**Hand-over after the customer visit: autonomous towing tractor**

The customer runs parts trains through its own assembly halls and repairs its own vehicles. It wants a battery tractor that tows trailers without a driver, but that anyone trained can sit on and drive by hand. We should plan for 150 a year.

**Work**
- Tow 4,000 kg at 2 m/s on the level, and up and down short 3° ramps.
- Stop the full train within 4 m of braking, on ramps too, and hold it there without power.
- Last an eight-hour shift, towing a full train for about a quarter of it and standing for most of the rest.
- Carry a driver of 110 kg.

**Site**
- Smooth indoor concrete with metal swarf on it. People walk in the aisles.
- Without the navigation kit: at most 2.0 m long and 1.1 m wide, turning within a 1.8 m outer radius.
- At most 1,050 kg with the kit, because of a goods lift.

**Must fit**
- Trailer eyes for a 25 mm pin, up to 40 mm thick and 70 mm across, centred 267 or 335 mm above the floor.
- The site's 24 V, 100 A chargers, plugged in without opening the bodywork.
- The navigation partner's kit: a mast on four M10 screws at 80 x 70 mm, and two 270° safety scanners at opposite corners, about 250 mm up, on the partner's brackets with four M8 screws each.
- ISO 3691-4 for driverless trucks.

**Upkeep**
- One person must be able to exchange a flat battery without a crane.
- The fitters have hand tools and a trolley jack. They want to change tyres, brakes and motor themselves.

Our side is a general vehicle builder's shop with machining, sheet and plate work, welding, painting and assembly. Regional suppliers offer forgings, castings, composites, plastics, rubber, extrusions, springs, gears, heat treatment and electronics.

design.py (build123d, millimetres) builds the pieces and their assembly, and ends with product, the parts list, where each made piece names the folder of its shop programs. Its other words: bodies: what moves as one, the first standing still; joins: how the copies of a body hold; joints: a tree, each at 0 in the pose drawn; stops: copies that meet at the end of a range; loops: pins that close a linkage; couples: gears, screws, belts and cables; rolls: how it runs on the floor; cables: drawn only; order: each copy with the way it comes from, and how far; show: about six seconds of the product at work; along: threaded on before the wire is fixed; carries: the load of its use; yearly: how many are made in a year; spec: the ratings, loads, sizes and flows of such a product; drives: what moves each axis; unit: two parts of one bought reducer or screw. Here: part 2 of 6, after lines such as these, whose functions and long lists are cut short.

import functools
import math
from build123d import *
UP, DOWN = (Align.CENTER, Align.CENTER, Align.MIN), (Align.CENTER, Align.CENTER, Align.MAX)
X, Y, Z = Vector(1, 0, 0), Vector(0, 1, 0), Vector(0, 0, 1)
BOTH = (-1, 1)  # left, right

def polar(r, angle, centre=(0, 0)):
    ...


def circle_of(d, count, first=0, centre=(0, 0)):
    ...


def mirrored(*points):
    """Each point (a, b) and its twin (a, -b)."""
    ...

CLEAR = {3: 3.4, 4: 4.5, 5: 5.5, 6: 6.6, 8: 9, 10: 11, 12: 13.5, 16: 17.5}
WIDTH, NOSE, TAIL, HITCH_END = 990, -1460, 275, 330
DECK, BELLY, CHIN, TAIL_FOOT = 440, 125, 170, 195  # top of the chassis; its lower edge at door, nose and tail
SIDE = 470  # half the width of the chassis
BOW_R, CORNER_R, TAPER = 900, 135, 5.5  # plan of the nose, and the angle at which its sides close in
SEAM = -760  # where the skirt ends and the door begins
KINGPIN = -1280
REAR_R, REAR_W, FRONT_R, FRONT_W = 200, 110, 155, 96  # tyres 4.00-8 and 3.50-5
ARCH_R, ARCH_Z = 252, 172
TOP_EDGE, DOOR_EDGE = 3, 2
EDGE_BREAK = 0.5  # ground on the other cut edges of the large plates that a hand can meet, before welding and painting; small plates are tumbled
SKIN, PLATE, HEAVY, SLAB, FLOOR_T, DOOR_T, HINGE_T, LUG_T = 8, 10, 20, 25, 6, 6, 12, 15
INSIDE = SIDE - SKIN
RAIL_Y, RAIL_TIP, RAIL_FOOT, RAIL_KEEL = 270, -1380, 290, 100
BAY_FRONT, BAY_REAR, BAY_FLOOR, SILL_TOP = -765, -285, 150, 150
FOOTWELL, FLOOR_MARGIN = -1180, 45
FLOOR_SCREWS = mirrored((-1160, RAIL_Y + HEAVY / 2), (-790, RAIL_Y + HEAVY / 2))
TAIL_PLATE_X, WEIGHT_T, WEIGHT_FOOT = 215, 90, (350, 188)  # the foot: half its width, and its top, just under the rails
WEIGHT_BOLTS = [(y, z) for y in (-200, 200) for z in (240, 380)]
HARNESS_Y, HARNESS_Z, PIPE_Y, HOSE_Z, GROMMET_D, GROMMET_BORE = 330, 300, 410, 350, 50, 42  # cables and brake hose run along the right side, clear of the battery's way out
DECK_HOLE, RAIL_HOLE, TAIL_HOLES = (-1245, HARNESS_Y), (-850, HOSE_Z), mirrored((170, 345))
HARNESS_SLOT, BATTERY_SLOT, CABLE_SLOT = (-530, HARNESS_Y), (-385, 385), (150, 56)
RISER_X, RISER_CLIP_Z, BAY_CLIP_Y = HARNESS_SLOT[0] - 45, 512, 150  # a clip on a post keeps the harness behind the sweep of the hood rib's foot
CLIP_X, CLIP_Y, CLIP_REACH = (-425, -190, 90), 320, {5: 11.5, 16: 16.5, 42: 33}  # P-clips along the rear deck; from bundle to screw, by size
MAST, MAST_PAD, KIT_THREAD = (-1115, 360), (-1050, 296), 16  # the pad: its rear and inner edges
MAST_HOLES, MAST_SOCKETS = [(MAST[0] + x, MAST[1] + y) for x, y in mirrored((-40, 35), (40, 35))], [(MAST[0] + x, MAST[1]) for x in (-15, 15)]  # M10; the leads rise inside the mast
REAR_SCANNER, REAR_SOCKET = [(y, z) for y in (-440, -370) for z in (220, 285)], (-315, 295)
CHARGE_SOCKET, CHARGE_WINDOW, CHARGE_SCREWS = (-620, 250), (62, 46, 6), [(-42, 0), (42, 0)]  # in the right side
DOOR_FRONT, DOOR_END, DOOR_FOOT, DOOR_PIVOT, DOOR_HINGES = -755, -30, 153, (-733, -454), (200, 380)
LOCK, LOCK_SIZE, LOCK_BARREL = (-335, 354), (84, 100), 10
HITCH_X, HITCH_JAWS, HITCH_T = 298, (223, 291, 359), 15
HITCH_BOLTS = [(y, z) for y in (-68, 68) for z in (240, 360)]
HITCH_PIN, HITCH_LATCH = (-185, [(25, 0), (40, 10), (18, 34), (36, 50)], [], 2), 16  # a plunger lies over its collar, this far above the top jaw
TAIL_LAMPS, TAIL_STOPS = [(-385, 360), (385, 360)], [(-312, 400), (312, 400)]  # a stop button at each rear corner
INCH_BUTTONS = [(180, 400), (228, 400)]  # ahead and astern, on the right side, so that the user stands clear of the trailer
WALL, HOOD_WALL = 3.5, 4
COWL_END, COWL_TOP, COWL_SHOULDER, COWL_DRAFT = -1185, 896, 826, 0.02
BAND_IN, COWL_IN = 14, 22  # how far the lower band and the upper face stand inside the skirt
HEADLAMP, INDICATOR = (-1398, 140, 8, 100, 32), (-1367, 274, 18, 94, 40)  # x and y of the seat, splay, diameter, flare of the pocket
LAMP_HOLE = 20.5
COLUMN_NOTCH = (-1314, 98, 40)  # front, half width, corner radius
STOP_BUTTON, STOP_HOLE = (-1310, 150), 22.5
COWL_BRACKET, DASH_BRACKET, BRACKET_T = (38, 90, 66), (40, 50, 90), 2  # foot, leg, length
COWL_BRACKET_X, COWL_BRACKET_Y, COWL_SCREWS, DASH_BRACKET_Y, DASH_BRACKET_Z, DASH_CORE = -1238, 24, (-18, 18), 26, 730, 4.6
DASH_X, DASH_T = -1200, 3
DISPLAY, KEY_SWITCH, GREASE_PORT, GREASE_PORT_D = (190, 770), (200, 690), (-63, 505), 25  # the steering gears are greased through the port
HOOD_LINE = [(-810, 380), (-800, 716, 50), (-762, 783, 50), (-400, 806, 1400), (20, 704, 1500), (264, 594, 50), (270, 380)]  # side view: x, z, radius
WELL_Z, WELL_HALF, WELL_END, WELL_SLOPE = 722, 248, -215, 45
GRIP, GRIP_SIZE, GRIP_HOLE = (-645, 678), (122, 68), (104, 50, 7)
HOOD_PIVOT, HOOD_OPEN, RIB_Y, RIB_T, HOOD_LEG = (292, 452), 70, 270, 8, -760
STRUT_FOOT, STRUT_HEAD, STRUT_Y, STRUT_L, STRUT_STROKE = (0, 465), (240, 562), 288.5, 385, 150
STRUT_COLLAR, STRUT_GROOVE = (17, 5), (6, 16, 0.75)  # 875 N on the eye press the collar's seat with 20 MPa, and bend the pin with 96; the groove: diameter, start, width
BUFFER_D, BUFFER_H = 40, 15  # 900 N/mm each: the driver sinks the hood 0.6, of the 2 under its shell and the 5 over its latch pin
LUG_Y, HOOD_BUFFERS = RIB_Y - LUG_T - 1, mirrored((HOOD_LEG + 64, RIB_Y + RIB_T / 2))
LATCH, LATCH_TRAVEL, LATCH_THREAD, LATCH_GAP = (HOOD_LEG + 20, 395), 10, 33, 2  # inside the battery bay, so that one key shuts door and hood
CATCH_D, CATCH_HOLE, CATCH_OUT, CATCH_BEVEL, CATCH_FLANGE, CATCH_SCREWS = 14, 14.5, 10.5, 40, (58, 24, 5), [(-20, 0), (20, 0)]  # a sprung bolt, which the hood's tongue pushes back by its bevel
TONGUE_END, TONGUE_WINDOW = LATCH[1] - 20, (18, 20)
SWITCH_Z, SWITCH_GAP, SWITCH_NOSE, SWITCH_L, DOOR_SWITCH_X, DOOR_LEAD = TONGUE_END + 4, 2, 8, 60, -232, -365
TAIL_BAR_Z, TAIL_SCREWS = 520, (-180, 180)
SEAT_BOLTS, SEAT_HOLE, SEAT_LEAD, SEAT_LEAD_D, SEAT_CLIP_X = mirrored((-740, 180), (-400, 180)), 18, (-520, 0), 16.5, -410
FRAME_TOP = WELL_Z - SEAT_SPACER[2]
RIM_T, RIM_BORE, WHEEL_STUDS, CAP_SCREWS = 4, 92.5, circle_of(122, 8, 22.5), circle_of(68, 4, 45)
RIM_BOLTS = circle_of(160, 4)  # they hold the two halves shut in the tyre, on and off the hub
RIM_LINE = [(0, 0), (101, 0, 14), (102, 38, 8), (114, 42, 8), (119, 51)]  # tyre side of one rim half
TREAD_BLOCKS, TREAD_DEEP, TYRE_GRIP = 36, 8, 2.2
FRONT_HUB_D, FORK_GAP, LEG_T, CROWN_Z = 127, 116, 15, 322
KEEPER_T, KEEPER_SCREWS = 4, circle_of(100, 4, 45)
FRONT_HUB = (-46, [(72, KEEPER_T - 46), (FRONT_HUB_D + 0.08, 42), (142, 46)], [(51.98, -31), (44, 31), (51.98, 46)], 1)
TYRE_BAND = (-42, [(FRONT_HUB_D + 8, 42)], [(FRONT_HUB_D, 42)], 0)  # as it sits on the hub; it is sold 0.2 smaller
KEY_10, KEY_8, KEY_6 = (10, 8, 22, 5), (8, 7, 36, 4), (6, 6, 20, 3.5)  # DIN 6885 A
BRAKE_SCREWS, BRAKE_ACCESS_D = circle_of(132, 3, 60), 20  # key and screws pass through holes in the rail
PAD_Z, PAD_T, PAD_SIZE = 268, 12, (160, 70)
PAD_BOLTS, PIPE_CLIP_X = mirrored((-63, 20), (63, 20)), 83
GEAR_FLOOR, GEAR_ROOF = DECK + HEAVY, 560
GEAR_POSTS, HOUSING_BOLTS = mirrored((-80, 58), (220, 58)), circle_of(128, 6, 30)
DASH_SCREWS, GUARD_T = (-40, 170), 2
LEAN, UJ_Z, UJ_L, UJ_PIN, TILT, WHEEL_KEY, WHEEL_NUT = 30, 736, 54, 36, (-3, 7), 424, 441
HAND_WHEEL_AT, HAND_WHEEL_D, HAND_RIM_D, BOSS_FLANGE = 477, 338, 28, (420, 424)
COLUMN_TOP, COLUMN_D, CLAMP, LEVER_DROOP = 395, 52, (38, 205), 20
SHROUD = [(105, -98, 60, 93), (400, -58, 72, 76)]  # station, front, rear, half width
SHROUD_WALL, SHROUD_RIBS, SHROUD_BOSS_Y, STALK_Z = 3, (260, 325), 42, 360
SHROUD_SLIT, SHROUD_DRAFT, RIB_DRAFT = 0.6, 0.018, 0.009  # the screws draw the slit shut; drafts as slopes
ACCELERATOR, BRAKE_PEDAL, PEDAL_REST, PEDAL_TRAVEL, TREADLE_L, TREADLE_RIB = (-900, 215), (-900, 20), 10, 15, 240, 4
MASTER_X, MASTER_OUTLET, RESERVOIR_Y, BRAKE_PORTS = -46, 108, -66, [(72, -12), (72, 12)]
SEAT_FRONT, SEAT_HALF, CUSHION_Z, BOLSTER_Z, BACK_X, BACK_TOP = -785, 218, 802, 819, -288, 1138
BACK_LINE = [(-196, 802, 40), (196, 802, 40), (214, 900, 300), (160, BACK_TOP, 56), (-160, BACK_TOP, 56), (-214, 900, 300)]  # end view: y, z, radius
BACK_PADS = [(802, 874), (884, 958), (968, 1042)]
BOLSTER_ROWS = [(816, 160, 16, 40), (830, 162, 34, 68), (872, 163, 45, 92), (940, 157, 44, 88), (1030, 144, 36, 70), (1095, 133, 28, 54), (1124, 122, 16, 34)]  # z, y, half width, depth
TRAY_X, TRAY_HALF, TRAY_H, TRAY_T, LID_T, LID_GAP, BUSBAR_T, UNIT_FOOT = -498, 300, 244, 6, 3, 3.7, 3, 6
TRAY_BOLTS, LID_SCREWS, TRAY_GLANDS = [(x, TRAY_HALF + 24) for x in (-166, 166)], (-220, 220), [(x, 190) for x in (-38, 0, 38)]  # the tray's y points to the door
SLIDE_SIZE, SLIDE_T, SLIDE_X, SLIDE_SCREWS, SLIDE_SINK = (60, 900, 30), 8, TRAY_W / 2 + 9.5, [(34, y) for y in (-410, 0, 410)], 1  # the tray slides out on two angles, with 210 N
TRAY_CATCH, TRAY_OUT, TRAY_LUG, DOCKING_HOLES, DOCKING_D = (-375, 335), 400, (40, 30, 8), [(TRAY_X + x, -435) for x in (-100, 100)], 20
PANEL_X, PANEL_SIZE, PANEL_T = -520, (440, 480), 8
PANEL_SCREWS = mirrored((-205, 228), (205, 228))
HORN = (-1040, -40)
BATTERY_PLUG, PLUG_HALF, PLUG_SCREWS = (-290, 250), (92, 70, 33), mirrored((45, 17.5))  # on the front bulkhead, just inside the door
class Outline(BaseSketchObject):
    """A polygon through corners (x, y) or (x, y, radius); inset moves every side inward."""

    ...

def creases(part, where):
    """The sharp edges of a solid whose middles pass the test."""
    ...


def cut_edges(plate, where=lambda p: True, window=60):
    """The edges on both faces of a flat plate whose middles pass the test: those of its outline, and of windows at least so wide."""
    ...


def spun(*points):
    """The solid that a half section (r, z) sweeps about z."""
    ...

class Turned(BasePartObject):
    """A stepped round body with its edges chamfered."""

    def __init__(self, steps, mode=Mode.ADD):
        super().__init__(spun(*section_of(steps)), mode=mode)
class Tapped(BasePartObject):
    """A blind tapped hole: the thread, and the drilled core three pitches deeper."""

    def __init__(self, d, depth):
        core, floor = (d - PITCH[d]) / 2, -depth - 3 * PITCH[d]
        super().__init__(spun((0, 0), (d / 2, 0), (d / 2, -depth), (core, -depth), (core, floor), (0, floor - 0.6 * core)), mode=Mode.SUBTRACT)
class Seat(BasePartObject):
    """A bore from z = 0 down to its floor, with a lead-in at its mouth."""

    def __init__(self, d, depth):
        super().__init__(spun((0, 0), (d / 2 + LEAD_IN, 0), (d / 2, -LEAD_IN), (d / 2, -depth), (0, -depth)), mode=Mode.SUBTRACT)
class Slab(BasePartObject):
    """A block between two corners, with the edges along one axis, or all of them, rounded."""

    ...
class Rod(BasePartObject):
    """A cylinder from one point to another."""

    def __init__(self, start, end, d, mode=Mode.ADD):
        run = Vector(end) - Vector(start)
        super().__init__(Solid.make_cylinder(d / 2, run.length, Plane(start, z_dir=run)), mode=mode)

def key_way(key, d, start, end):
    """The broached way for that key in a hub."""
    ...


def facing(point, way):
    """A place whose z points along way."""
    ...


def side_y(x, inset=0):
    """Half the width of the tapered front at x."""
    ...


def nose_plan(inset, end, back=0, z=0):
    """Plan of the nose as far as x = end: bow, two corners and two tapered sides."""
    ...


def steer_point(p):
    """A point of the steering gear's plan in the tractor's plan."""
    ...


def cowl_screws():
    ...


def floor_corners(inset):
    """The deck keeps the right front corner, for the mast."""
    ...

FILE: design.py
def make_front_deck():
    with BuildPart() as deck:
        with BuildSketch():
            add(nose_plan(SKIN, BAY_FRONT - PLATE))
            Outline(*floor_corners(0), mode=Mode.SUBTRACT)
            with Locations((KINGPIN, 0)):
                Circle(50.25, mode=Mode.SUBTRACT)
            with Locations(DECK_HOLE):
                Circle(GROMMET_D / 2, mode=Mode.SUBTRACT)
        extrude(amount=HEAVY)
        chamfer(cut_edges(deck, lambda p: p.Z > 1 or p.X > FOOTWELL - 1 and abs(p.Y) < side_y(p.X, FLOOR_MARGIN - 1), window=2 * SIDE), EDGE_BREAK)  # all round the top; below, the footwell
        for d, points in ((CLEAR[10], map(steer_point, HOUSING_BOLTS)), (10, map(steer_point, GEAR_POSTS)), (KIT_THREAD, MAST_SOCKETS),
                          (8, [tuple(p.position)[:2] for p in cowl_screws()]), (4, unit_holes("Junction box"))):
            with Locations(*points):
                Hole(d / 2)
        with Locations(*[(x, y, HEAVY) for x, y in MAST_HOLES]):
            Seat(10, HEAVY)
    return deck.part


def make_floor_plate():
    with BuildPart() as floor:
        with BuildSketch():
            Outline(*floor_corners(1.5))
            with Locations((BRAKE_PEDAL[0] + MASTER_X, BRAKE_PEDAL[1] + RESERVOIR_Y / 2 - 3)):
                RectangleRounded(64, 50 - RESERVOIR_Y, 6, mode=Mode.SUBTRACT)
            with Locations((ACCELERATOR[0] - 60, ACCELERATOR[1])):
                Circle(8, mode=Mode.SUBTRACT)
        extrude(amount=FLOOR_T)
        chamfer(cut_edges(floor), EDGE_BREAK)
        with Locations(*[(x, y, FLOOR_T) for x, y in FLOOR_SCREWS]):
            CounterSinkHole(CLEAR[6] / 2, 6.75, counter_sink_angle=90)
        with Locations(*pedal_screws(), HORN):
            Hole(3)
    return floor.part


def pedal_screws():
    return [(x + dx, y + dy) for x, y in (ACCELERATOR, BRAKE_PEDAL) for dx, dy in ((32, 0), (-112, 0))]


def make_frame_rail():
    """Dropped in the middle for the battery, and arched over the rear axle."""
    front, rear, top, seat = BAY_FRONT - PLATE, BAY_REAR + HEAVY, DECK - PLATE, PAD_Z + PAD_T + HEAVY
    with BuildPart() as rail:
        with BuildSketch():
            Outline((RAIL_TIP, RAIL_FOOT, 10), (-1000, RAIL_FOOT - 40, 100), (-860, RAIL_KEEL, 60), (-215, RAIL_KEEL, 40), (-100, seat, 30), (100, seat, 30), (170, TAIL_FOOT, 20),
                    (TAIL_PLATE_X + SLAB, TAIL_FOOT), (TAIL_PLATE_X + SLAB, top), (rear, top), (rear, BAY_FLOOR - SLAB), (front, BAY_FLOOR - SLAB),
                    (front, DECK - FLOOR_T), (FOOTWELL + 2, DECK - FLOOR_T), (FOOTWELL + 2, DECK - HEAVY), (RAIL_TIP, DECK - HEAVY))
            with Locations(RAIL_HOLE):
                Circle(GROMMET_D / 2, mode=Mode.SUBTRACT)
            with Locations(*[tuple((MOTOR * Pos(x, y)).position)[::2] for x, y in BRAKE_SCREWS]):
                Circle(BRAKE_ACCESS_D / 2, mode=Mode.SUBTRACT)
        extrude(amount=HEAVY)
        chamfer(cut_edges(rail, lambda p: p.Y < (BAY_FLOOR - SLAB if front - 1 < p.X < rear + 1 else DECK - HEAVY) - 1), EDGE_BREAK)  # the keel and both ends
        with Locations(*[facing((x, DECK - FLOOR_T, HEAVY / 2), Y) for x, _ in FLOOR_SCREWS[::2]]):
            Tapped(6, 14)
    return rail.part


def make_front_bulkhead():
    half = side_y(BAY_FRONT - PLATE, SKIN)
    with BuildPart() as wall:
        with BuildSketch():
            Outline((-half, BAY_FLOOR - SLAB), (half, BAY_FLOOR - SLAB), (half, DECK - PLATE), (-half, DECK - PLATE))
            with Locations((HARNESS_Y, HARNESS_Z), (PIPE_Y, HOSE_Z)):
                Circle(GROMMET_D / 2, mode=Mode.SUBTRACT)
        extrude(amount=PLATE)
        chamfer(cut_edges(wall, lambda p: p.Y < BAY_FLOOR and p.Z < 1), EDGE_BREAK)  # the lower front edge
        with Locations(*[(BATTERY_PLUG[0] + y, BATTERY_PLUG[1] + z) for y, z in PLUG_SCREWS]):
            Hole(3)
        with Locations((BAY_CLIP_Y, BATTERY_PLUG[1] + CLIP_REACH[42])):
            Hole(2.5)
    return wall.part


def make_rear_bulkhead():
    shut, top = DOOR_T - SIDE, DECK - PLATE  # the door shuts on the tab at its left edge
    with BuildPart() as wall:
        with BuildSketch():
            Outline((-INSIDE, BAY_FLOOR), (INSIDE, BAY_FLOOR), (INSIDE, top), (-INSIDE, top), (-INSIDE, LOCK[1] + 50), (shut, LOCK[1] + 50), (shut, LOCK[1] - 50), (-INSIDE, LOCK[1] - 50))
            with Locations((PIPE_Y, HOSE_Z)):
                Circle(GROMMET_D / 2, mode=Mode.SUBTRACT)
            with Locations((-SIDE + 41, LOCK[1])):  # slot for the lock's cam
                RectangleRounded(20, 90, 4, mode=Mode.SUBTRACT)
        extrude(amount=HEAVY)
        chamfer(cut_edges(wall, lambda p: p.X < 1 - INSIDE), EDGE_BREAK)  # in the doorway
        with Locations(TRAY_CATCH):
            Hole(CATCH_HOLE / 2)
            with Locations(*CATCH_SCREWS):
                Hole(3)
    return wall.part


def make_battery_floor():
    narrow = side_y(BAY_FRONT, SKIN)
    with BuildPart() as floor:
        with BuildSketch():
            Outline((BAY_FRONT, -narrow), (SEAM + 5, -INSIDE), (BAY_REAR + HEAVY, -INSIDE), (BAY_REAR + HEAVY, INSIDE), (SEAM + 5, INSIDE), (BAY_FRONT, narrow))
            with Locations((DOOR_PIVOT[0], -INSIDE)):  # the lower door pin goes in from below
                RectangleRounded(30, 44, 6, mode=Mode.SUBTRACT)
        extrude(amount=SLAB)
        chamfer(cut_edges(floor, lambda p: p.Z < 1), EDGE_BREAK)  # all round the underside
        for d, points in ((10, [(TRAY_X - x, -y) for x, y in TRAY_BOLTS]), (DOCKING_D, DOCKING_HOLES), (6, [tuple((place * Pos(x, y)).position)[:2] for place in SLIDES for x, y in SLIDE_SCREWS])):
            with Locations(*[facing(point, -Z) for point in points]):
                Seat(d, SLAB)
    return floor.part


def make_rear_deck():
    front, narrow = BAY_FRONT - PLATE, side_y(BAY_FRONT - PLATE, SKIN)
    with BuildPart() as deck:
        with BuildSketch():
            Outline((front, -narrow), (BAY_FRONT + 3, -narrow), (BAY_FRONT + 3, -424, 4), (DOOR_PIVOT[0] + 9, -424, 4), (DOOR_PIVOT[0] + 9, -INSIDE), (TAIL - SKIN, -INSIDE), (TAIL - SKIN, INSIDE), (SEAM + 5, INSIDE), (front, narrow))
            with Locations((PANEL_X, 0)):
                RectangleRounded(PANEL_SIZE[0] - 30, PANEL_SIZE[1] - 56, 20, mode=Mode.SUBTRACT)
            with Locations((-80, 0)):  # over the motor
                RectangleRounded(360, 500, 30, mode=Mode.SUBTRACT)
            with Locations(HARNESS_SLOT, BATTERY_SLOT):
                SlotOverall(*CABLE_SLOT, mode=Mode.SUBTRACT)
            with Locations(*mirrored((LATCH[0], RIB_Y + RIB_T / 2))):  # for the tongues of the hood's ribs
                RectangleRounded(44, RIB_T + 10, 3, mode=Mode.SUBTRACT)
            with Locations(*TAIL_HOLES, (DOOR_SWITCH_X, DOOR_LEAD)):
                Circle(GROMMET_D / 2, mode=Mode.SUBTRACT)
        extrude(amount=PLATE)
        chamfer(cut_edges(deck, lambda p: p.Y < INSIDE - 1 and p.X < TAIL - SKIN - 1 and (p.X > front + 1 or p.Z > 1)), EDGE_BREAK)  # the front, the doorway and the two hatches
        for d, points in ((8, [*HOOD_BUFFERS, *[(PANEL_X + x, y) for x, y in PANEL_SCREWS]]), (5, mirrored(*[(x, CLIP_Y + CLIP_REACH[16]) for x in CLIP_X]))):
            with Locations(*points):
                Hole(d / 2)
    return deck.part


def side_view(front, end, foot, top=DECK):
    """The part of the chassis's side between front and end that lies over foot, with the wheel arch cut out."""
    with BuildSketch(mode=Mode.PRIVATE) as side:
        Outline((front, foot), (0, foot), (0, TAIL_FOOT), (TAIL, TAIL_FOOT), (TAIL, top + 50), (front, top + 50))
        with Locations((front, 0)):
            Rectangle(end - front, top, align=Align.MIN, mode=Mode.INTERSECT)
        with Locations((0, ARCH_Z)):
            Circle(ARCH_R, mode=Mode.SUBTRACT)
            Rectangle(2 * ARCH_R, ARCH_Z, align=(Align.CENTER, Align.MAX), mode=Mode.SUBTRACT)
    return side.sketch


def make_right_side():
    with BuildPart() as plate:
        with BuildSketch():
            add(side_view(SEAM + 1, TAIL, BELLY))
            with Locations(*INCH_BUTTONS):
                Circle(STOP_HOLE / 2, mode=Mode.SUBTRACT)
            with Locations(CHARGE_SOCKET):
                RectangleRounded(*CHARGE_WINDOW, mode=Mode.SUBTRACT)
                with Locations(*CHARGE_SCREWS):
                    Circle(2.5, mode=Mode.SUBTRACT)
        extrude(amount=SKIN)
        chamfer(plate.faces().sort_by(Axis.Z)[0].edges().sort_by(Axis.Y)[-1], TOP_EDGE)
        chamfer(cut_edges(plate, lambda p: p.Y < DECK - PLATE), EDGE_BREAK)
    return plate.part


def make_left_quarter():
    with BuildPart() as plate:
        extrude(side_view(DOOR_END + 2, TAIL, TAIL_FOOT - 60), amount=SKIN)
        chamfer(plate.faces().sort_by(Axis.Z)[-1].edges().sort_by(Axis.Y)[-1], TOP_EDGE)
        chamfer(cut_edges(plate, lambda p: p.X > DOOR_END + 3 and p.Y < DECK - PLATE), EDGE_BREAK)
    return plate.part


def make_sill():
    with BuildPart() as plate:
        with BuildSketch():
            Outline((SEAM + 1, BELLY), (-ARCH_R, BELLY, 2), (-ARCH_R, SILL_TOP, 2), (SEAM + 1, SILL_TOP))
        extrude(amount=SKIN)
        chamfer(cut_edges(plate), EDGE_BREAK)
    return plate.part


def make_door():
    with BuildPart() as door:
        with BuildSketch():
            add(side_view(DOOR_FRONT, DOOR_END, DOOR_FOOT))
            with Locations(LOCK):
                RectangleRounded(LOCK_SIZE[0] - 9.6, LOCK_SIZE[1] - 9.6, 8, mode=Mode.SUBTRACT)
        extrude(amount=DOOR_T)
        edges = door.faces().sort_by(Axis.Z)[-1].edges()
        chamfer([edges.sort_by(Axis.Y)[-1], edges.sort_by(Axis.X)[0], edges.sort_by(Axis.Y)[0]], DOOR_EDGE)
        chamfer(cut_edges(door, lambda p: p.Z < 1 or math.dist((p.X, p.Y), (0, ARCH_Z)) < ARCH_R + 1, window=LOCK_SIZE[0]), EDGE_BREAK)  # all round the back, and the arch
    return door.part


def make_door_lug():
    """About the hinge pin; its straight edge is welded to the door."""
    back = DOOR_T - SIDE - DOOR_PIVOT[1]
    with BuildPart() as lug:
        with BuildSketch():
            Outline((-9, back), (50, back), (50, back + 6), (6, 9, 10), (-9, 9, 8))
        extrude(amount=PLATE)
        Hole(4.1)
    return lug.part


def make_door_hinge():
    """About the hinge pin; the open door stops against its straight front edge."""
    stop, wall = DOOR_T - SIDE - DOOR_PIVOT[1], BAY_FRONT - DOOR_PIVOT[0]
    with BuildPart() as hinge:
        with BuildSketch():
            Outline((stop, -9, 9), (9, -9, 9), (9, 60, 15), (wall, 60), (wall, 32), (stop, 32, 4))
        extrude(amount=HINGE_T)
        Hole(3)
    return hinge.part


def make_rear_panel():
    with BuildPart() as panel:
        with BuildSketch():
            Outline((-INSIDE, TAIL_FOOT), (-105, TAIL_FOOT), (-105, 405, 15), (105, 405, 15), (105, TAIL_FOOT), (INSIDE, TAIL_FOOT), (INSIDE, DECK), (-INSIDE, DECK))
            for d, points in ((LAMP_HOLE, TAIL_LAMPS), (STOP_HOLE, TAIL_STOPS), (KIT_THREAD, [REAR_SOCKET])):
                with Locations(*points):
                    Circle(d / 2, mode=Mode.SUBTRACT)
        extrude(amount=SKIN)
        chamfer(cut_edges(panel, lambda p: p.Z > 1 or abs(p.X) < INSIDE - 1 and p.Y < DECK - 1), EDGE_BREAK)  # all round the outside; inside, the foot and the hitch's notch
        with Locations(*[(y, z, SKIN) for y, z in REAR_SCANNER]):
            Seat(8, SKIN)
    return panel.part


def make_tail_plate():
    with BuildPart() as plate:
        with BuildSketch():
            Outline((-RAIL_Y, TAIL_FOOT), (RAIL_Y, TAIL_FOOT), (RAIL_Y, DECK - PLATE), (-RAIL_Y, DECK - PLATE))
        extrude(amount=SLAB)
        chamfer(cut_edges(plate, lambda p: p.Y < TAIL_FOOT + 1), EDGE_BREAK)
        with Locations(*HITCH_BOLTS, *WEIGHT_BOLTS):
            Hole(8)
    return plate.part


def make_counterweight():
    """Loads the driven tyres, so that they grip; its foot reaches out under the rails."""
    (reach, top), half, roof = WEIGHT_FOOT, RAIL_Y - 10, DECK - PLATE - 5
    with BuildPart() as slab:
        with BuildSketch():
            Outline((-reach, RAIL_KEEL, 20), (reach, RAIL_KEEL, 20), (reach, top, 20), (half, top, 5), (half, roof, 20), (-half, roof, 20), (-half, top, 5), (-reach, top, 20))
        extrude(amount=WEIGHT_T)
        chamfer(cut_edges(slab), EDGE_BREAK)
        with Locations(*WEIGHT_BOLTS):
            Hole(CLEAR[16] / 2)
    return slab.part


def pad(thickness, hole):
    with BuildPart() as plate:
        with BuildSketch():
            RectangleRounded(*PAD_SIZE, 8)
        extrude(amount=thickness)
        with Locations(*PAD_BOLTS):
            Hole(hole / 2)
    return plate.part


def make_axle_seat():
    return pad(HEAVY, 12)


def make_axle_pad():
    with BuildPart() as plate:
        add(pad(PAD_T, CLEAR[12]))
        with Locations((PIPE_CLIP_X - CLIP_REACH[5], 0)):
            Hole(2.5)
    return plate.part


def make_harness_post():
    """In end view; welded upright on the rear deck, beside the harness's slot."""
    screw = HARNESS_Y + CLIP_REACH[42]
    with BuildPart() as post:
        with BuildSketch():
            Outline((screw - 8, DECK), (screw + 32, DECK), (screw + 12, RISER_CLIP_Z + 12, 8), (screw - 8, RISER_CLIP_Z + 12, 8))
        extrude(amount=SKIN)
        with Locations((screw, RISER_CLIP_Z)):
            Hole(2.5)
    return post.part


def make_steering_stop():
    with BuildPart() as stop:
        with BuildSketch():
            Outline((92, CROWN_Z + 2, 4), (122, CROWN_Z + 2, 4), (160, DECK - HEAVY), (92, DECK - HEAVY))
        extrude(amount=HEAVY)
    return stop.part


def make_hitch_plate():
    with BuildPart() as plate:
        with BuildSketch():
            with Locations((0, 300)):
                RectangleRounded(190, 190, 15)
        extrude(amount=HITCH_T)
        with Locations(*HITCH_BOLTS):
            Hole(CLEAR[16] / 2)
    return plate.part


def make_hitch_jaw():
    back, nose = TAIL_PLATE_X + SLAB + HITCH_T - HITCH_X, HITCH_END - HITCH_X
    with BuildPart() as jaw:
        with BuildSketch():
            Outline((back, -44), (nose, -32, 30), (nose, 32, 30), (back, 44))
            Circle(13, mode=Mode.SUBTRACT)
        extrude(amount=HEAVY)
    return jaw.part


def make_hitch_pin():
    with BuildPart() as pin:
        Turned(HITCH_PIN)
    return pin.part


def make_hitch_lug():
    """About the axis of the plunger that keeps the pin down; welded to the top jaw and the hitch plate."""
    back = TAIL_PLATE_X + SLAB + HITCH_T - HITCH_X
    with BuildPart() as lug:
        with BuildSketch():
            Outline((back, -HITCH_LATCH), (18, -HITCH_LATCH, 8), (18, 18, 15), (-16, 18, 12), (-22, 0, 5), (back, 0))
        extrude(amount=HEAVY)
        Hole(10)
    return lug.part


# ================================================================ dash and hood frame
def angle_bracket(foot, leg, length, opening=90):
    """Sheet with one bend: its leg stands on x, its foot runs along y."""
    with BuildPart(mode=Mode.PRIVATE) as bracket:
        with BuildSketch(Plane.YZ):
            corners = [(0, 0, 2 * BRACKET_T), (3 * foot, 0), (3 * foot, 3 * leg), polar(3 * leg, opening)]
            Outline(*corners)
            Outline(*corners, inset=BRACKET_T, mode=Mode.SUBTRACT)
            tip = polar(leg, opening)
            Outline((-20, -5), (foot, -5), (foot, 10), polar(10, opening - 90, tip), polar(-10, opening - 90, tip), mode=Mode.INTERSECT)
        extrude(amount=length / 2, both=True)
    return bracket.part


def make_cowl_bracket():
    with BuildPart() as bracket:
        add(angle_bracket(*COWL_BRACKET))
        with Locations(*[(x, COWL_BRACKET_Y) for x in COWL_SCREWS]):
            Hole(CLEAR[8] / 2)
    return bracket.part


def make_dash_bracket():
    with BuildPart() as bracket:
        add(angle_bracket(*DASH_BRACKET, 90 - TAPER))
        with Locations((0, DASH_BRACKET_Y)):
            Hole(DASH_CORE / 2, 2 * BRACKET_T)
    return bracket.part


def dash_bracket_place(side):
    """Its foot lies behind the dash, its leg on the cowl's side."""
    return Plane((DASH_X, side * side_y(DASH_X, COWL_IN + WALL), DASH_BRACKET_Z), x_dir=Z * -side, z_dir=-X).location


def dash_screws():
    plates = [(-x, z) for x in DASH_SCREWS for z in (GEAR_FLOOR - HEAVY / 2, GEAR_ROOF + HEAVY / 2)]
    return plates, [tuple((dash_bracket_place(side) * Pos(0, DASH_BRACKET_Y)).position)[1:] for side in BOTH]


def make_dash():
    half, shoulder = side_y(DASH_X, COWL_IN + WALL + 2), COWL_SHOULDER + 14
    with BuildPart() as dash:
        with BuildSketch() as face:
            with BuildLine():
                top = ThreePointArc((-half, shoulder), (0, COWL_TOP - 1), (half, shoulder))
                Polyline(top @ 1, (half, DECK + 8), (MAST_PAD[1] - 2, DECK + 8), (MAST_PAD[1] - 9, DECK + 1), (32 - half, DECK + 1), (25 - half, DECK + 8), (-half, DECK + 8), top @ 0)
            make_face()
            fillet(face.vertices().group_by(Axis.Y)[-1], 14)
            with Locations((0, UJ_Z + 25)):
                RectangleRounded(2 * COLUMN_NOTCH[1], 200, 12, align=(Align.CENTER, Align.MIN), mode=Mode.SUBTRACT)
            with Locations(DISPLAY):
                RectangleRounded(92.4, 45.4, 2, mode=Mode.SUBTRACT)
            with Locations(KEY_SWITCH):
                Circle(STOP_HOLE / 2, mode=Mode.SUBTRACT)
            with Locations(GREASE_PORT):
                Circle(GREASE_PORT_D / 2, mode=Mode.SUBTRACT)
            with Locations(*sum(dash_screws(), [])):
                Circle(CLEAR[6] / 2, mode=Mode.SUBTRACT)
        extrude(amount=DASH_T)
        chamfer(cut_edges(dash, lambda p: p.Z > 1), EDGE_BREAK)  # toward the driver
    return dash.part


def tail_wall(z, inset):
    """On the hood's tail wall at height z: x of the plane runs across, z points out."""
    (x1, z1, _), (x0, z0) = HOOD_LINE[-2:]
    out = Vector(z1 - z0, 0, x0 - x1).normalized()
    return Plane(Vector(x0 + (x1 - x0) * (z - z0) / (z1 - z0), 0, z) - out * inset, x_dir=Y, z_dir=out)


def make_hood_rib():
    """Latch tongue, leg, top chord and hinge eye; the heel behind the eye meets the rear panel when the hood is open."""
    top, (hx, hz) = FRAME_TOP - RIB_T, HOOD_PIVOT
    heel = lambda x, z: polar(math.hypot(x, z), math.degrees(math.atan2(z, x)) + HOOD_OPEN, HOOD_PIVOT)
    with BuildPart() as rib:
        with BuildSketch():
            Outline((HOOD_LEG, DECK + 20), (LATCH[0] - 16, DECK + 10), (LATCH[0] - 16, TONGUE_END, 8), (LATCH[0] + 16, TONGUE_END, 8), (LATCH[0] + 16, DECK + BUFFER_H, 4),
                    (HOOD_LEG + 88, DECK + BUFFER_H, 4), (HOOD_LEG + 88, DECK + 40, 15), (HOOD_LEG + 40, DECK + 95, 30), (HOOD_LEG + 40, top - 50, 60), (-160, top - 50, 200), (205, 545, 60), (215, DECK + 5, 25), (hx - 11, DECK + 5),
                    heel(TAIL - hx, -16), heel(TAIL - hx, -32), (*heel(-3, -32), 4), (hx + 14, hz + 16, 14), (256, hz + 22, 8), (256, 575, 30), (-150, top, 200), (HOOD_LEG, top, 10))
            with Locations((LATCH[0], LATCH[1] + 2)):
                RectangleRounded(*TONGUE_WINDOW, 3, mode=Mode.SUBTRACT)
        extrude(amount=RIB_T)
        chamfer(cut_edges(rib), EDGE_BREAK)
        with Locations(HOOD_PIVOT):
            Hole(5.1)
        with Locations(STRUT_HEAD):
            Hole(4)
    return rib.part


def make_seat_plate():
    with BuildPart() as plate:
        with BuildSketch():
            with Locations(((SEAT_BOLTS[0][0] + SEAT_BOLTS[-1][0]) / 2, 0)):
                RectangleRounded(400, 2 * (RIB_Y + RIB_T + 8), 15)
                RectangleRounded(240, 280, 30, mode=Mode.SUBTRACT)
        extrude(amount=RIB_T)
        with Locations(*SEAT_BOLTS):
            Hole(4)
        with Locations((SEAT_CLIP_X, CLIP_REACH[5])):
            Hole(2.5)
    return plate.part


def make_tail_bar():
    with BuildPart() as bar:
        Box(2 * RIB_Y, 50, 15, align=DOWN)
        with Locations(*[(y, 0) for y in TAIL_SCREWS]):
            Hole(3)
        Hole(2.5)
    return bar.part


def make_hood_lug():
    """About the hood's pivot; welded to the back of the rear panel."""
    back = TAIL - HOOD_PIVOT[0]
    with BuildPart() as lug:
        with BuildSketch():
            Outline((back, -55), (back + 10, -55), (14, -8, 14), (14, 14, 13), (-13, 14, 13), (back, -12))
        extrude(amount=LUG_T)
        Hole(4)
    return lug.part


def make_latch_bracket():
    """About the axis of the catch's bolt, which bears in it; welded into the corner between front bulkhead and rear deck."""
    wall, roof = BAY_FRONT - LATCH[0], DECK - PLATE - LATCH[1]
    with BuildPart() as bracket:
        with BuildSketch():
            Outline((wall, -32), (17, -32, 15), (17, roof), (wall, roof))
        extrude(amount=HEAVY)
        Hole(CATCH_HOLE / 2)
        with Locations(*[(y, x) for x, y in CATCH_SCREWS]):
            Hole(3)
    return bracket.part


def make_catch_body():
    """Its flange seats on z = 0; the spring and the flat that keeps the bolt from turning aren't drawn"""
    length, width, thick = CATCH_FLANGE
    with BuildPart() as body:
        Slab((-length / 2, -width / 2, 0), (length / 2, width / 2, thick), 8, Axis.Z)
        Turned((1, [(20, 32)], [], 1))
        Hole(3.05)
        Rod((0, 0, 0), (0, 0, 8 + LATCH_TRAVEL), CATCH_D + 0.1, mode=Mode.SUBTRACT)
        with Locations(*CATCH_SCREWS):
            Hole(CLEAR[6] / 2)
    return body.part


def make_catch_bolt():
    """With its pull ring; the bevel faces +x."""
    tip = -HEAVY - CATCH_OUT
    with BuildPart() as bolt:
        Turned((tip, [(CATCH_D, 8), (6, 32), (12, 36)], [], 0))
        split(bisect_by=Plane((0.8 - CATCH_D / 2, 0, tip), z_dir=(-math.tan(math.radians(CATCH_BEVEL)), 0, 1)))
        with Locations(facing((0, 0, 47), Y)):
            Torus(12, 2)
    return bolt.part


def make_switch_bracket():
    """About the switch's axis; welded under the rear deck."""
    roof = DECK - PLATE - SWITCH_Z
    with BuildPart() as bracket:
        with BuildSketch():
            Outline((-14, -14, 12), (14, -14, 12), (14, roof), (-14, roof))
        extrude(amount=SKIN)
        Hole(6)
    return bracket.part


def make_guard_switch():
    """Its sensing face lies on z = 0, and its plug at the far end."""
    with BuildPart() as switch:
        Turned((0, [(12, SWITCH_L - 12), (10, SWITCH_L)], [], 0.5))
    return switch.part


def make_latch_body():
    """Index plunger M20x1.5: its hexagon seats on z = 0."""
    with BuildPart() as body:
        add(socket(22, 10, 10))
        Turned((-LATCH_THREAD, [(20, 1)], [], 0.9))
        Hole(5.03)
    return body.part


def make_latch_plunger():
    tip = -LATCH_THREAD - LATCH_TRAVEL
    with BuildPart() as plunger:
        add(spun((0, tip), (4.2, tip), (5, tip + 0.8), (5, 10.3), (10, 10.3), (10.5, 22, 12), (16.5, 30, 3), (16, 37, 4), (0, 42.3)))
    return plunger.part


def make_strut_lug():
    foot = DECK - STRUT_FOOT[1]
    with BuildPart() as lug:
        with BuildSketch():
            Outline((-30, foot), (30, foot), (12, 13, 12), (-12, 13, 12))
        extrude(amount=RIB_T)
        Hole(4)
    return lug.part


def make_strut_pin():
    """Collared M8 stud for a gas spring's eye; the collar seats on z = 0."""
    (flats, collar), (groove, start, width) = STRUT_COLLAR, STRUT_GROOVE
    with BuildPart() as pin:
        Turned((-RIB_T, [(8, start), (groove, start + width), (8, start + 3)], [], 0))
        add(socket(flats, collar, collar))
    return pin.part


def make_strut_clip():
    """Its mouth opens toward +x."""
    with BuildPart() as clip:
        with BuildSketch():
            Circle(6)
            Circle(STRUT_GROOVE[0] / 2, mode=Mode.SUBTRACT)
            Outline((0, -2.65), (2, -2.65), (7, -4), (7, 4), (2, 2.65), (0, 2.65), mode=Mode.SUBTRACT)
        extrude(amount=0.7)
    return clip.part


# ================================================================ wheels
def rim_corners():
    """The tyre side of a rim half, closed over the top."""
    (r0, z0, _), (r1, z1) = RIM_LINE[-2:]
    beyond = (2 * r1 - r0, 2 * z1 - z0)
    return [(-20, 0), *RIM_LINE[1:-1], beyond, (beyond[0], 100), (-20, 100)]

def make_rim_half():
    (r0, z0, _), tip = RIM_LINE[-2:]
    lip = math.degrees(math.atan2(tip[1] - z0, tip[0] - r0))
    with BuildPart() as rim:
        with BuildSketch(Plane.XZ):
            Outline(*rim_corners())
            Outline(*rim_corners(), inset=RIM_T, mode=Mode.SUBTRACT)
            Outline((RIM_BORE / 2, -5), (130, -5), polar(-8, lip + 90, tip), polar(12, lip + 90, tip), (RIM_BORE / 2, 60), mode=Mode.INTERSECT)
        revolve(axis=Axis.Z)
        with Locations(*WHEEL_STUDS):
            Hole(CLEAR[12] / 2, 2 * RIM_T)
        with Locations(*RIM_BOLTS):
            Hole(CLEAR[8] / 2, 2 * RIM_T)
    return rim.part


def tyre(radius, width, seat, blocks):
    """A solid tyre with four rows of blocks; seat is the half section of its bore, from the middle outward."""
    half, foot = width / 2, seat[-1][0]
    side = [*seat, (foot + 12, half - 2, 8), (radius - 30, half), (radius - 28, half - 1.5), (radius - 5, half - 7, 9), (radius, half * 0.3, 150)]
    with BuildPart() as rubber:
        add(spun(*side[1:], *[(p[0], -p[1], *p[2:]) for p in side[:0:-1]], side[0]))
        with BuildPart(mode=Mode.PRIVATE) as grooves:
            for z in (-0.46 * half, 0, 0.46 * half):
                Turned((z - 2, [(2 * radius + 4, z + 2)], [(2 * (radius - TREAD_DEEP + 1), z + 2)], 0))
            for r in (foot + 22, radius - 40):  # two moulded lines on each sidewall
                with Locations((0, 0, -half), (0, 0, half)):
                    Torus(r, 2.2)
        add(grooves.part, mode=Mode.SUBTRACT)
        cuts = []
        for way in BOTH:
            shoulder = [(radius + 2, way * 0.46 * half), (radius - TREAD_DEEP, way * 0.46 * half), (radius - TREAD_DEEP - 3, way * (half - 12)), (radius - 27, way * half), (radius + 2, way * half)]
            middle = [(radius + 2, way * 0.5), (radius - TREAD_DEEP + 2, way * 0.5), (radius - TREAD_DEEP + 2, way * (0.46 * half - 0.5)), (radius + 2, way * (0.46 * half - 0.5))]
            for line, wide, phase in ((shoulder, 4, 0.25 * way), (middle, 2.2, -0.25 * way)):
                with BuildPart(mode=Mode.PRIVATE) as cut:
                    with BuildSketch(Plane.XZ):
                        Outline(*line)
                    extrude(amount=wide, both=True)
                cuts += [Rot(0, 0, 360 * (k + phase) / blocks) * cut.part for k in range(blocks)]
        add(cuts, mode=Mode.SUBTRACT)
    return rubber.part


def make_rear_tyre():
    """Drawn as moulded: its bore is stretched over the rim."""
    (r0, _, _), (r1, z1, corner) = RIM_LINE[1:3]
    return tyre(REAR_R, REAR_W, [(r0 - TYRE_GRIP, 0), (r1 - TYRE_GRIP, z1, corner), *RIM_LINE[3:]], TREAD_BLOCKS)


def make_front_tyre():
    r, half = TYRE_BAND[1][0][0] / 2, TYRE_BAND[1][0][1]
    return tyre(FRONT_R, FRONT_W, [(r, 0), (r, half), (r + 5, half)], TREAD_BLOCKS - 6)


def make_tyre_keeper():
    """Holds the tyre's band against the hub's shoulder."""
    with BuildPart() as keeper:
        with BuildSketch():
            Circle(FRONT_HUB[1][-1][0] / 2)
            Circle(FRONT_HUB[1][0][0] / 2 + 0.3, mode=Mode.SUBTRACT)
            with Locations(*KEEPER_SCREWS):
                Circle(CLEAR[6] / 2, mode=Mode.SUBTRACT)
        extrude(amount=KEEPER_T)
    return keeper.part


def make_tyre_band():
    """The steel band that the front tyre is vulcanised to."""
    with BuildPart() as band:
        Turned(TYRE_BAND)
    return band.part


# ================================================================ column covers and hand wheel
def shroud_section(z):
    (z0, *low), (z1, *high) = SHROUD
    return [a + (b - a) * (z - z0) / (z1 - z0) for a, b in zip(low, high)]


@functools.cache
def shroud_body(way, t):
    """All that lies t or more inside the front (way -1) or rear cover; sides and top fall away from the seam."""
    seam, foot, top = CLAMP[0], SHROUD[0][0], SHROUD[1][0]
    with BuildPart(mode=Mode.PRIVATE) as body:
        for z in (foot - 12 * t, top + 10):
            with BuildSketch(Plane.XY.offset(z)):
                front, rear, half = shroud_section(z)
                side = lambda x, y, *radius: (x, y * (half - SHROUD_DRAFT * way * (x - seam)), *radius)
                nose = [side(front + 10, 1, 18), (front - 4, 0, 300), side(front + 10, -1, 18)] if way < 0 else [side(rear, 1, 16), side(rear, -1, 16)]
                Outline(*nose, side(seam - 30 * way, -1), side(seam - 30 * way, 1), inset=t)
        loft()
        split(bisect_by=Plane((seam, 0, top - t), z_dir=(way * SHROUD_DRAFT, 0, 1)), keep=Keep.BOTTOM)
        fillet(body.faces().sort_by(Axis.Z)[-1].edges(), 8 - t)
        split(bisect_by=Plane.YZ.offset(seam + SHROUD_SLIT * (way > 0)), keep=Keep.TOP if way > 0 else Keep.BOTTOM)
    return body.part


def shroud_bosses():
    """The tips of the front cover's four screw bosses."""
    return [(round(shroud_section(z)[0]) + 45, y, z) for z in SHROUD_RIBS for y in (-SHROUD_BOSS_Y, SHROUD_BOSS_Y)]


def post(tip, way, d, length=130):
    """A moulded boss or core pin that widens by half a degree from its tip."""
    return Solid.make_cone(d / 2, d / 2 + length * RIB_DRAFT, length, Plane(tip, z_dir=X * way))


def cradle(way, z, half, tip):
    """A rib that widens from its tip at x toward the front or the rear."""
    with BuildPart(mode=Mode.PRIVATE) as rib:
        with BuildSketch(Plane.XZ):
            Outline((tip, z - 1), (tip + 130 * way, z - 1 - 130 * RIB_DRAFT), (tip + 130 * way, z + 1 + 130 * RIB_DRAFT), (tip, z + 1))
        extrude(amount=half, both=True)
    return rib.part


def stalk_place():
    """On the shroud's right side."""
    lean = (SHROUD[0][3] - SHROUD[1][3]) / (SHROUD[1][0] - SHROUD[0][0])
    return Plane((0, shroud_section(STALK_Z)[2] - SHROUD_DRAFT * CLAMP[0], STALK_Z), x_dir=(1, SHROUD_DRAFT, 0), z_dir=(-SHROUD_DRAFT, 1, lean))


def shroud_shell(way, inside):
    """One cover with its ribs and bosses, which grip the column tube."""
    with BuildPart(mode=Mode.PRIVATE) as shell:
        add(shroud_body(way, 0))
        add(shroud_body(way, SHROUD_WALL), mode=Mode.SUBTRACT)
        with BuildPart(mode=Mode.PRIVATE) as fittings:
            add(inside)
            reach = shroud_body(way, SHROUD_WALL / 2)
            add(reach + Solid.make_box(140, 120, 140, Plane((CLAMP[0] + 5 - 140, -60, SHROUD_RIBS[0] - 30))) if way > 0 else reach, mode=Mode.INTERSECT)
        add(fittings.part)
        Rod((0, 0, 0), (0, 0, SHROUD[1][0] + 5), COLUMN_D, mode=Mode.SUBTRACT)
        Rod((CLAMP[0], -110, CLAMP[1]), (CLAMP[0], 0, CLAMP[1]), 21, mode=Mode.SUBTRACT)
    return shell.part


def shroud_front_moulding():
    inside = [post(tip, -1, 9.6) for tip in shroud_bosses()]
    for x, y, z in shroud_bosses()[1::2]:
        inside += [cradle(-1, z, y - 10, 0) + (cradle(-1, z, y, 0) & Solid.make_box(130, 2 * y, 20, Plane((x - 132, -y, z - 10))))]
    with BuildPart() as cover:
        add(shroud_shell(-1, inside))
        with BuildSketch(Plane.XY.offset(COLUMN_TOP - 5)):  # open to the seam, under the hand wheel's skirt
            Outline((0, -COLUMN_D / 2), (CLAMP[0], -COLUMN_D / 2 - 1), (CLAMP[0], COLUMN_D / 2 + 1), (0, COLUMN_D / 2))
        extrude(amount=15, mode=Mode.SUBTRACT)
        with Locations(*[facing(tip, X) for tip in shroud_bosses()]):
            Cone(1.6, 1.95, 38, align=DOWN, mode=Mode.SUBTRACT)
    return cover.part


def make_shroud_front():
    with BuildPart() as cover:
        add(shroud_front_moulding())
        with Locations(stalk_place()):
            Hole(STOP_HOLE / 2, 2 * SHROUD_WALL)
    return cover.part


def shroud_pins():
    """The wells in which the four screws sit."""
    return [post((x + SHROUD_SLIT + SHROUD_WALL, y, z), 1, 10.2) + Solid.make_cylinder(2.7, 2 * SHROUD_WALL, Plane((x + SHROUD_SLIT, y, z), z_dir=X)) for x, y, z in shroud_bosses()]


def make_shroud_rear():
    inside = [post((x + SHROUD_SLIT, y, z), 1, 14.4) for x, y, z in shroud_bosses()] + [cradle(1, z, SHROUD_BOSS_Y, SHROUD_SLIT) for z in SHROUD_RIBS]
    with BuildPart() as cover:
        add(shroud_shell(1, inside))
        add(shroud_pins(), mode=Mode.SUBTRACT)
        Slab((CLAMP[0] + 4, -47, 0), (90, 47, CLAMP[1] + 28), 4, Axis.X, mode=Mode.SUBTRACT)  # the cheeks stand out here
    return cover.part


def spoke_screws():
    return [Rot(0, 0, turn) * facing((88, 0, 446), (0.3, 0, -1)) for turn in (-140, 140)]


def make_spoke_screw():
    """The head of a screw of the hand wheel's armature."""
    with BuildPart() as head:
        add(spun((0, 6), (6.5, 6), (6.5, 7), (4.5, 10, 4), (0, 10)))
        add(socket(4, 10, 2.5), mode=Mode.SUBTRACT)
    return head.part


def make_hand_wheel():
    """Polyurethane on a steel armature, with a bore for the keyed boss and a skirt over the column's top."""
    r, z = (HAND_WHEEL_D - HAND_RIM_D) / 2, HAND_WHEEL_AT
    with BuildPart() as wheel:
        add(spun((18, 405), (66, 405, 2), (66, 430, 3), (58, 432), (66, 436, 2), (64, 456, 8), (44, 468, 6), (18, 468)))
        with Locations((0, 0, z)):
            Torus(r, HAND_RIM_D / 2)
        with BuildPart(mode=Mode.PRIVATE) as spoke:
            for x, wide, low, high in ((50, 52, 433, 458), (r, 24, z - 9, z + 5)):
                with BuildSketch(Plane.YZ.offset(x)):
                    with Locations((0, (low + high) / 2)):
                        RectangleRounded(wide, high - low, 5)
            loft()
        add([Rot(0, 0, turn) * spoke.part for turn in (-140, -45, 45, 140)])
        with PolarLocations(0, 4, 45):  # lugs under the spokes' roots
            Slab((50, -24, 433), (73, 24, 452), 4)
        with Locations(*spoke_screws()):
            add(spun((0, -6), (11, -6), (10, 6, 2), (0, 6)))
        Rod((0, 0, BOSS_FLANGE[0]), (0, 0, BOSS_FLANGE[1]), 90, mode=Mode.SUBTRACT)
    return wheel.part


def make_wheel_boss():
    with BuildPart() as boss:
        Turned((COLUMN_TOP, [(30, 405), (36, BOSS_FLANGE[0]), (90, BOSS_FLANGE[1]), (36, WHEEL_NUT)], [(20.04, WHEEL_NUT)], 0))
        add(key_way(KEY_6, 20, COLUMN_TOP, WHEEL_NUT), mode=Mode.SUBTRACT)
    return boss.part


def make_wheel_cap():
    with BuildPart() as cap:
        add(spun((16, 460), (18, 460), (18, 468), (38, 468), (37, 476, 6), (0, 479), (0, 466), (16, 466)))
    return cap.part


def make_stalk():
    """Direction switch: its body lies inside the shroud, and z points out."""
    with BuildPart() as stalk:
        add(spun((0, -32), (9, -32), (9, -12), (11, -12), (11, 0), (16, 0), (15, 8, 3), (9, 16), (0, 16)))
        with Locations(Pos(0, 0, 8) * Rot(18, 0, 0)):
            add(spun((0, 0), (7, 0), (7, 36), (14, 42, 4), (14, 62), (12.5, 63), (12.5, 65), (15, 66), (15, 94, 10), (0, 96)))
    return stalk.part


def make_clamp_lever():
    """Tapped M10 hub along z, with its handle."""
    with BuildPart() as lever:
        add(spun((5, 0), (13, 0), (18, 5, 2), (18, 29, 4), (13, 29), (12, 28), (11, 30, 2), (0, 30), (0, 22), (5, 22)))
        with Locations(facing((14, 0, 16), X)):
            add(spun((0, 0), (7, 0), (7, 50), (10, 58, 5), (10, 118, 8), (0, 118)))
    return lever.part


# ================================================================ seat
def make_seat_slides():
    """Two runners with their cross bar and feet; they are screwed down before the seat slides on."""
    with BuildPart() as slides:
        for x, y in SEAT_BOLTS + mirrored((SEAT_BOLTS[0][0] - 22, 38)):
            Rod((x, y, WELL_Z), (x, y, WELL_Z + 6), 44)
        for side in BOTH:
            Slab((SEAT_FRONT + 20, side * 165, WELL_Z + 6), (BACK_X - 20, side * 195, WELL_Z + 22), 4, Axis.X)
        Slab((SEAT_FRONT + 12, -195, WELL_Z + 6), (SEAT_FRONT + 32, 195, WELL_Z + 18), 5, Axis.Y)
        with Locations(*[(x, y, WELL_Z + 22) for x, y in SEAT_BOLTS]):
            CounterBoreHole(CLEAR[8] / 2, 7.5, 16, 22)
    return slides.part


def back_ties():
    """Two rods between the recliner plates, which carry the back."""
    return [Solid.make_cylinder(8, 2 * SEAT_HALF - 8, Plane((BACK_X + 16, 4 - SEAT_HALF, z), z_dir=Y)) for z in (882, 924)]


def make_seat_pan():
    """The pan with its side walls, and the recliner plates that carry the back."""
    foot = WELL_Z + 22
    with BuildPart() as pan:
        Slab((SEAT_FRONT + 2, -SEAT_HALF, foot), (BACK_X + 30, SEAT_HALF, foot + 8), 50, Axis.Z)
        for side in BOTH:
            with BuildSketch(Plane.XZ.offset(-side * (SEAT_HALF + 1) - 2)):
                Outline((SEAT_FRONT + 60, foot), (BACK_X + 10, foot, 30), (BACK_X + 46, 830, 60), (BACK_X + 44, 906, 27), (BACK_X - 12, 906, 27), (BACK_X - 40, 800, 50), (-560, 778, 200), (SEAT_FRONT + 60, foot + 10))
            extrude(amount=4)
            with BuildSketch(Plane.XZ.offset(-side * (SEAT_HALF - 3) - 2)):
                Outline((BACK_X - 20, 860, 20), (BACK_X + 42, 860, 20), (BACK_X + 40, 952, 29), (BACK_X - 20, 952, 29))
            extrude(amount=4)
            with BuildSketch(Plane.XZ.offset(-side * (SEAT_HALF + 5) - 2)):
                Outline((-462, foot + 4, 6), (-340, foot + 4), (-340, 800), (-450, 792, 18))
            extrude(amount=4)
            for x, y, z in ((BACK_X + 10, SEAT_HALF - 1, 924), (BACK_X + 16, SEAT_HALF + 3, 882)):
                with Locations(facing((x, side * y, z), Y * side)):
                    add(spun((0, 0), (11, 0), (11, 2), (8, 2), (7, 8, 3), (0, 8)))
        add(back_ties())
    return pan.part


def make_seat_cushion():
    foot = WELL_Z + 30
    line = [(SEAT_FRONT, foot - 40), (BACK_X - 40, foot - 40), (BACK_X - 40, BOLSTER_Z - 14, 36), (-470, BOLSTER_Z + 4, 400), (SEAT_FRONT, BOLSTER_Z - 12, 42)]
    with BuildPart() as cushion:
        Slab((SEAT_FRONT, -160, foot - 30), (-640, 160, CUSHION_Z + 4), 28)
        for x0, x1 in ((-650, -545), (-551, -450), (-456, BACK_X - 4)):
            Slab((x0, -150, foot - 30), (x1, 150, CUSHION_Z - 4), 10, Axis.Y)
        for side in BOTH:
            with BuildPart(mode=Mode.PRIVATE) as bolster:
                with BuildSketch(Plane.XZ.offset(-side * (SEAT_HALF - 41) - 40)):
                    Outline(*line)
                extrude(amount=80)
                fillet(creases(bolster.part, lambda p: p.Z > foot - 30), 30)
                for y, inset in ((SEAT_HALF - 13, 4), (SEAT_HALF - 54, -1.5)):  # piped seams
                    with BuildSketch(Plane.XZ.offset(-side * y)):
                        Outline(*line, inset=inset)
                    extrude(amount=1.5, both=True)
            add(bolster.part)
        split(bisect_by=Plane.XY.offset(foot))
    return cushion.part


def make_back_shell():
    with BuildPart() as shell:
        with BuildSketch(Plane.YZ.offset(BACK_X)):
            Outline(*BACK_LINE)
        extrude(amount=50)
        fillet(shell.faces().sort_by(Axis.X)[-1].edges(), 14)
        fillet(shell.faces().sort_by(Axis.X)[0].edges(), 4)
        with BuildSketch(Plane.YZ.offset(BACK_X + 9)):  # the crease behind its rolled edge
            Outline(*BACK_LINE, inset=-2)
            Outline(*BACK_LINE, inset=2, mode=Mode.SUBTRACT)
        extrude(amount=3, mode=Mode.SUBTRACT)
        add(back_ties(), mode=Mode.SUBTRACT)
    return shell.part


def make_back_cushion():
    """Three ribs and a head pad between two bolsters."""
    with BuildPart() as cushion:
        with BuildSketch(Plane.YZ.offset(BACK_X)):
            Outline(*BACK_LINE, inset=5)
        extrude(amount=-40)
        fillet(cushion.faces().sort_by(Axis.X)[0].edges(), 30)
        for low, high in BACK_PADS:  # each rib stands on a welded border
            half = 104 - (low - BACK_PADS[0][0]) / 16
            Slab((BACK_X - 62, -half, low), (BACK_X - 20, half, high), 13)
            Slab((BACK_X - 50, -half - 5, low - 3), (BACK_X - 20, half + 5, high + 3), 16, Axis.X)
        Slab((BACK_X - 58, -122, BACK_PADS[-1][1] + 8), (BACK_X - 1, 122, BACK_TOP - 7), 27)
        with BuildPart(mode=Mode.PRIVATE) as bolster:
            for z, y, half, deep in BOLSTER_ROWS:
                with BuildSketch(Plane.XY.offset(z)):
                    with Locations((BACK_X - 2 - deep / 2, y)):
                        Ellipse(deep / 2, half)
            loft()
            for z, y, half, deep in BOLSTER_ROWS[1:-1]:  # its piped seam
                with BuildSketch(Plane.XY.offset(z)):
                    with Locations((BACK_X - 2 - 0.9 * deep, y - 0.6 * half)):
                        Circle(2.2)
            loft()
        add([bolster.part, mirror(bolster.part, Plane.XZ, mode=Mode.PRIVATE)])
    return cushion.part


def make_belt_reel():
    """On the seat's left side, with the belt drawn in."""
    y = -SEAT_HALF - 7
    with BuildPart() as reel:
        with BuildSketch(Plane.XZ.offset(-y)):
            Outline((-372, 790, 14), (-330, 768, 26), (-278, 812, 16), (-284, 838, 10), (-366, 846, 14))
        extrude(amount=44)
        fillet(reel.faces().sort_by(Axis.Y)[0].edges(), 7)
        Rod((-328, y - 40, 808), (-328, y - 50, 808), 42)
        with Locations(Pos(-328, y, 808) * Rot(0, 25, 0)):  # the strap across its cover
            Slab((-42, -53, 8), (36, -20, 24), 4)
        with Locations(facing((-330, y - 42, 783), -Y)):
            add(spun((0, 0), (6, 0), (6, 6, 3), (0, 6)))
        Slab((-392, y - 36, 806), (-366, y - 8, 838), 4)
        Slab((-394, y - 29, 814), (-382, y - 15, 830), mode=Mode.SUBTRACT)  # the eye of the belt's tongue
    return reel.part


def buckle_place():
    return Pos(-345, SEAT_HALF + 7, 785) * Rot(0, -52, 0)


def make_belt_buckle():
    with BuildPart() as buckle:
        Slab((-12, 0, -30), (12, 5, 20))
        Slab((-26, 0, 5), (26, 34, 78), 7)
        Slab((-21, 5, 76), (21, 29, 82), 5, Axis.Z)  # the rim round its button
        Slab((-18, 7, 78), (18, 27, 82), 4, Axis.Z, mode=Mode.SUBTRACT)
    return buckle.part


def make_buckle_button():
    with BuildPart() as button:
        Slab((-17, 8, 78), (17, 26, 81), 3, Axis.Z)
    return button.part


def make_seat_bolt_head():
    with BuildPart() as head:
        Cylinder(11, 2, align=UP)
        with BuildSketch():
            RegularPolygon(7.5, 6, major_radius=False)
        extrude(amount=9)
    return head.part


# ================================================================ lamps and fittings
def lamp_body(d):
    """Reflector bowl with a hollow M20 stud, through which its lead passes."""
    with BuildPart() as body:
        add(spun((4, -20), (10, -20), (10, 0), (d / 2, 0), (d / 2, 8, 1.5), (d / 2 - 4, 8), (14, 2), (10, 7, 2), (0, 8), (0, -4), (4, -4)))
    return body.part


def lamp_lens(d):
    r = d / 2 - 2
    with BuildPart() as lens:
        add(spun((r - 2, 8), (r, 8), (r, 14, 4), (r / 2, 22, 80), (0, 22), (0, 19.5), (r / 2, 19.5, 78), (r - 2, 12)))
        for ring, count, z in ((0.72, 12, 16), (0.36, 6, 19.5)):  # LED optics
            with Locations(*[(x, y, z) for x, y in circle_of(2 * r * ring, count)]):
                Sphere(5.5)
    return lens.part


def make_headlamp():
    return lamp_body(HEADLAMP[3])


def make_headlamp_lens():
    return lamp_lens(HEADLAMP[3])


def make_indicator():
    return lamp_body(INDICATOR[3])


def make_indicator_lens():
    return lamp_lens(INDICATOR[3])


def make_stop_button():
    """Collar, M22 body and contact block."""
    with BuildPart() as body:
        add(spun((0, -16), (11, -16), (11, 0), (22, 0), (22, 6, 2), (17, 7), (17, 11), (0, 11)))
        Slab((-7, -7, -48), (7, 7, -16), 1.5)
    return body.part


def make_stop_mushroom():
    with BuildPart() as head:
        add(spun((0, 11), (28, 11, 2), (28, 26, 9), (0, 30)))
    return head.part


def make_hood_grip():
    """A pocket whose flange is bonded to the hood's outside, so that the wall's thickness doesn't matter."""
    with BuildPart() as grip:
        with BuildSketch():
            RectangleRounded(*GRIP_SIZE, 12)
        extrude(amount=5)
        fillet(grip.faces().sort_by(Axis.Z)[-1].edges(), 3)
        with BuildSketch():
            RectangleRounded(GRIP_HOLE[0] - 0.6, GRIP_HOLE[1] - 0.6, GRIP_HOLE[2])
        extrude(amount=-30)
        with BuildSketch(Plane.XY.offset(5)):
            RectangleRounded(GRIP_HOLE[0] - 6, GRIP_HOLE[1] - 6, 5)
        extrude(amount=-32, taper=5, mode=Mode.SUBTRACT)
    return grip.part
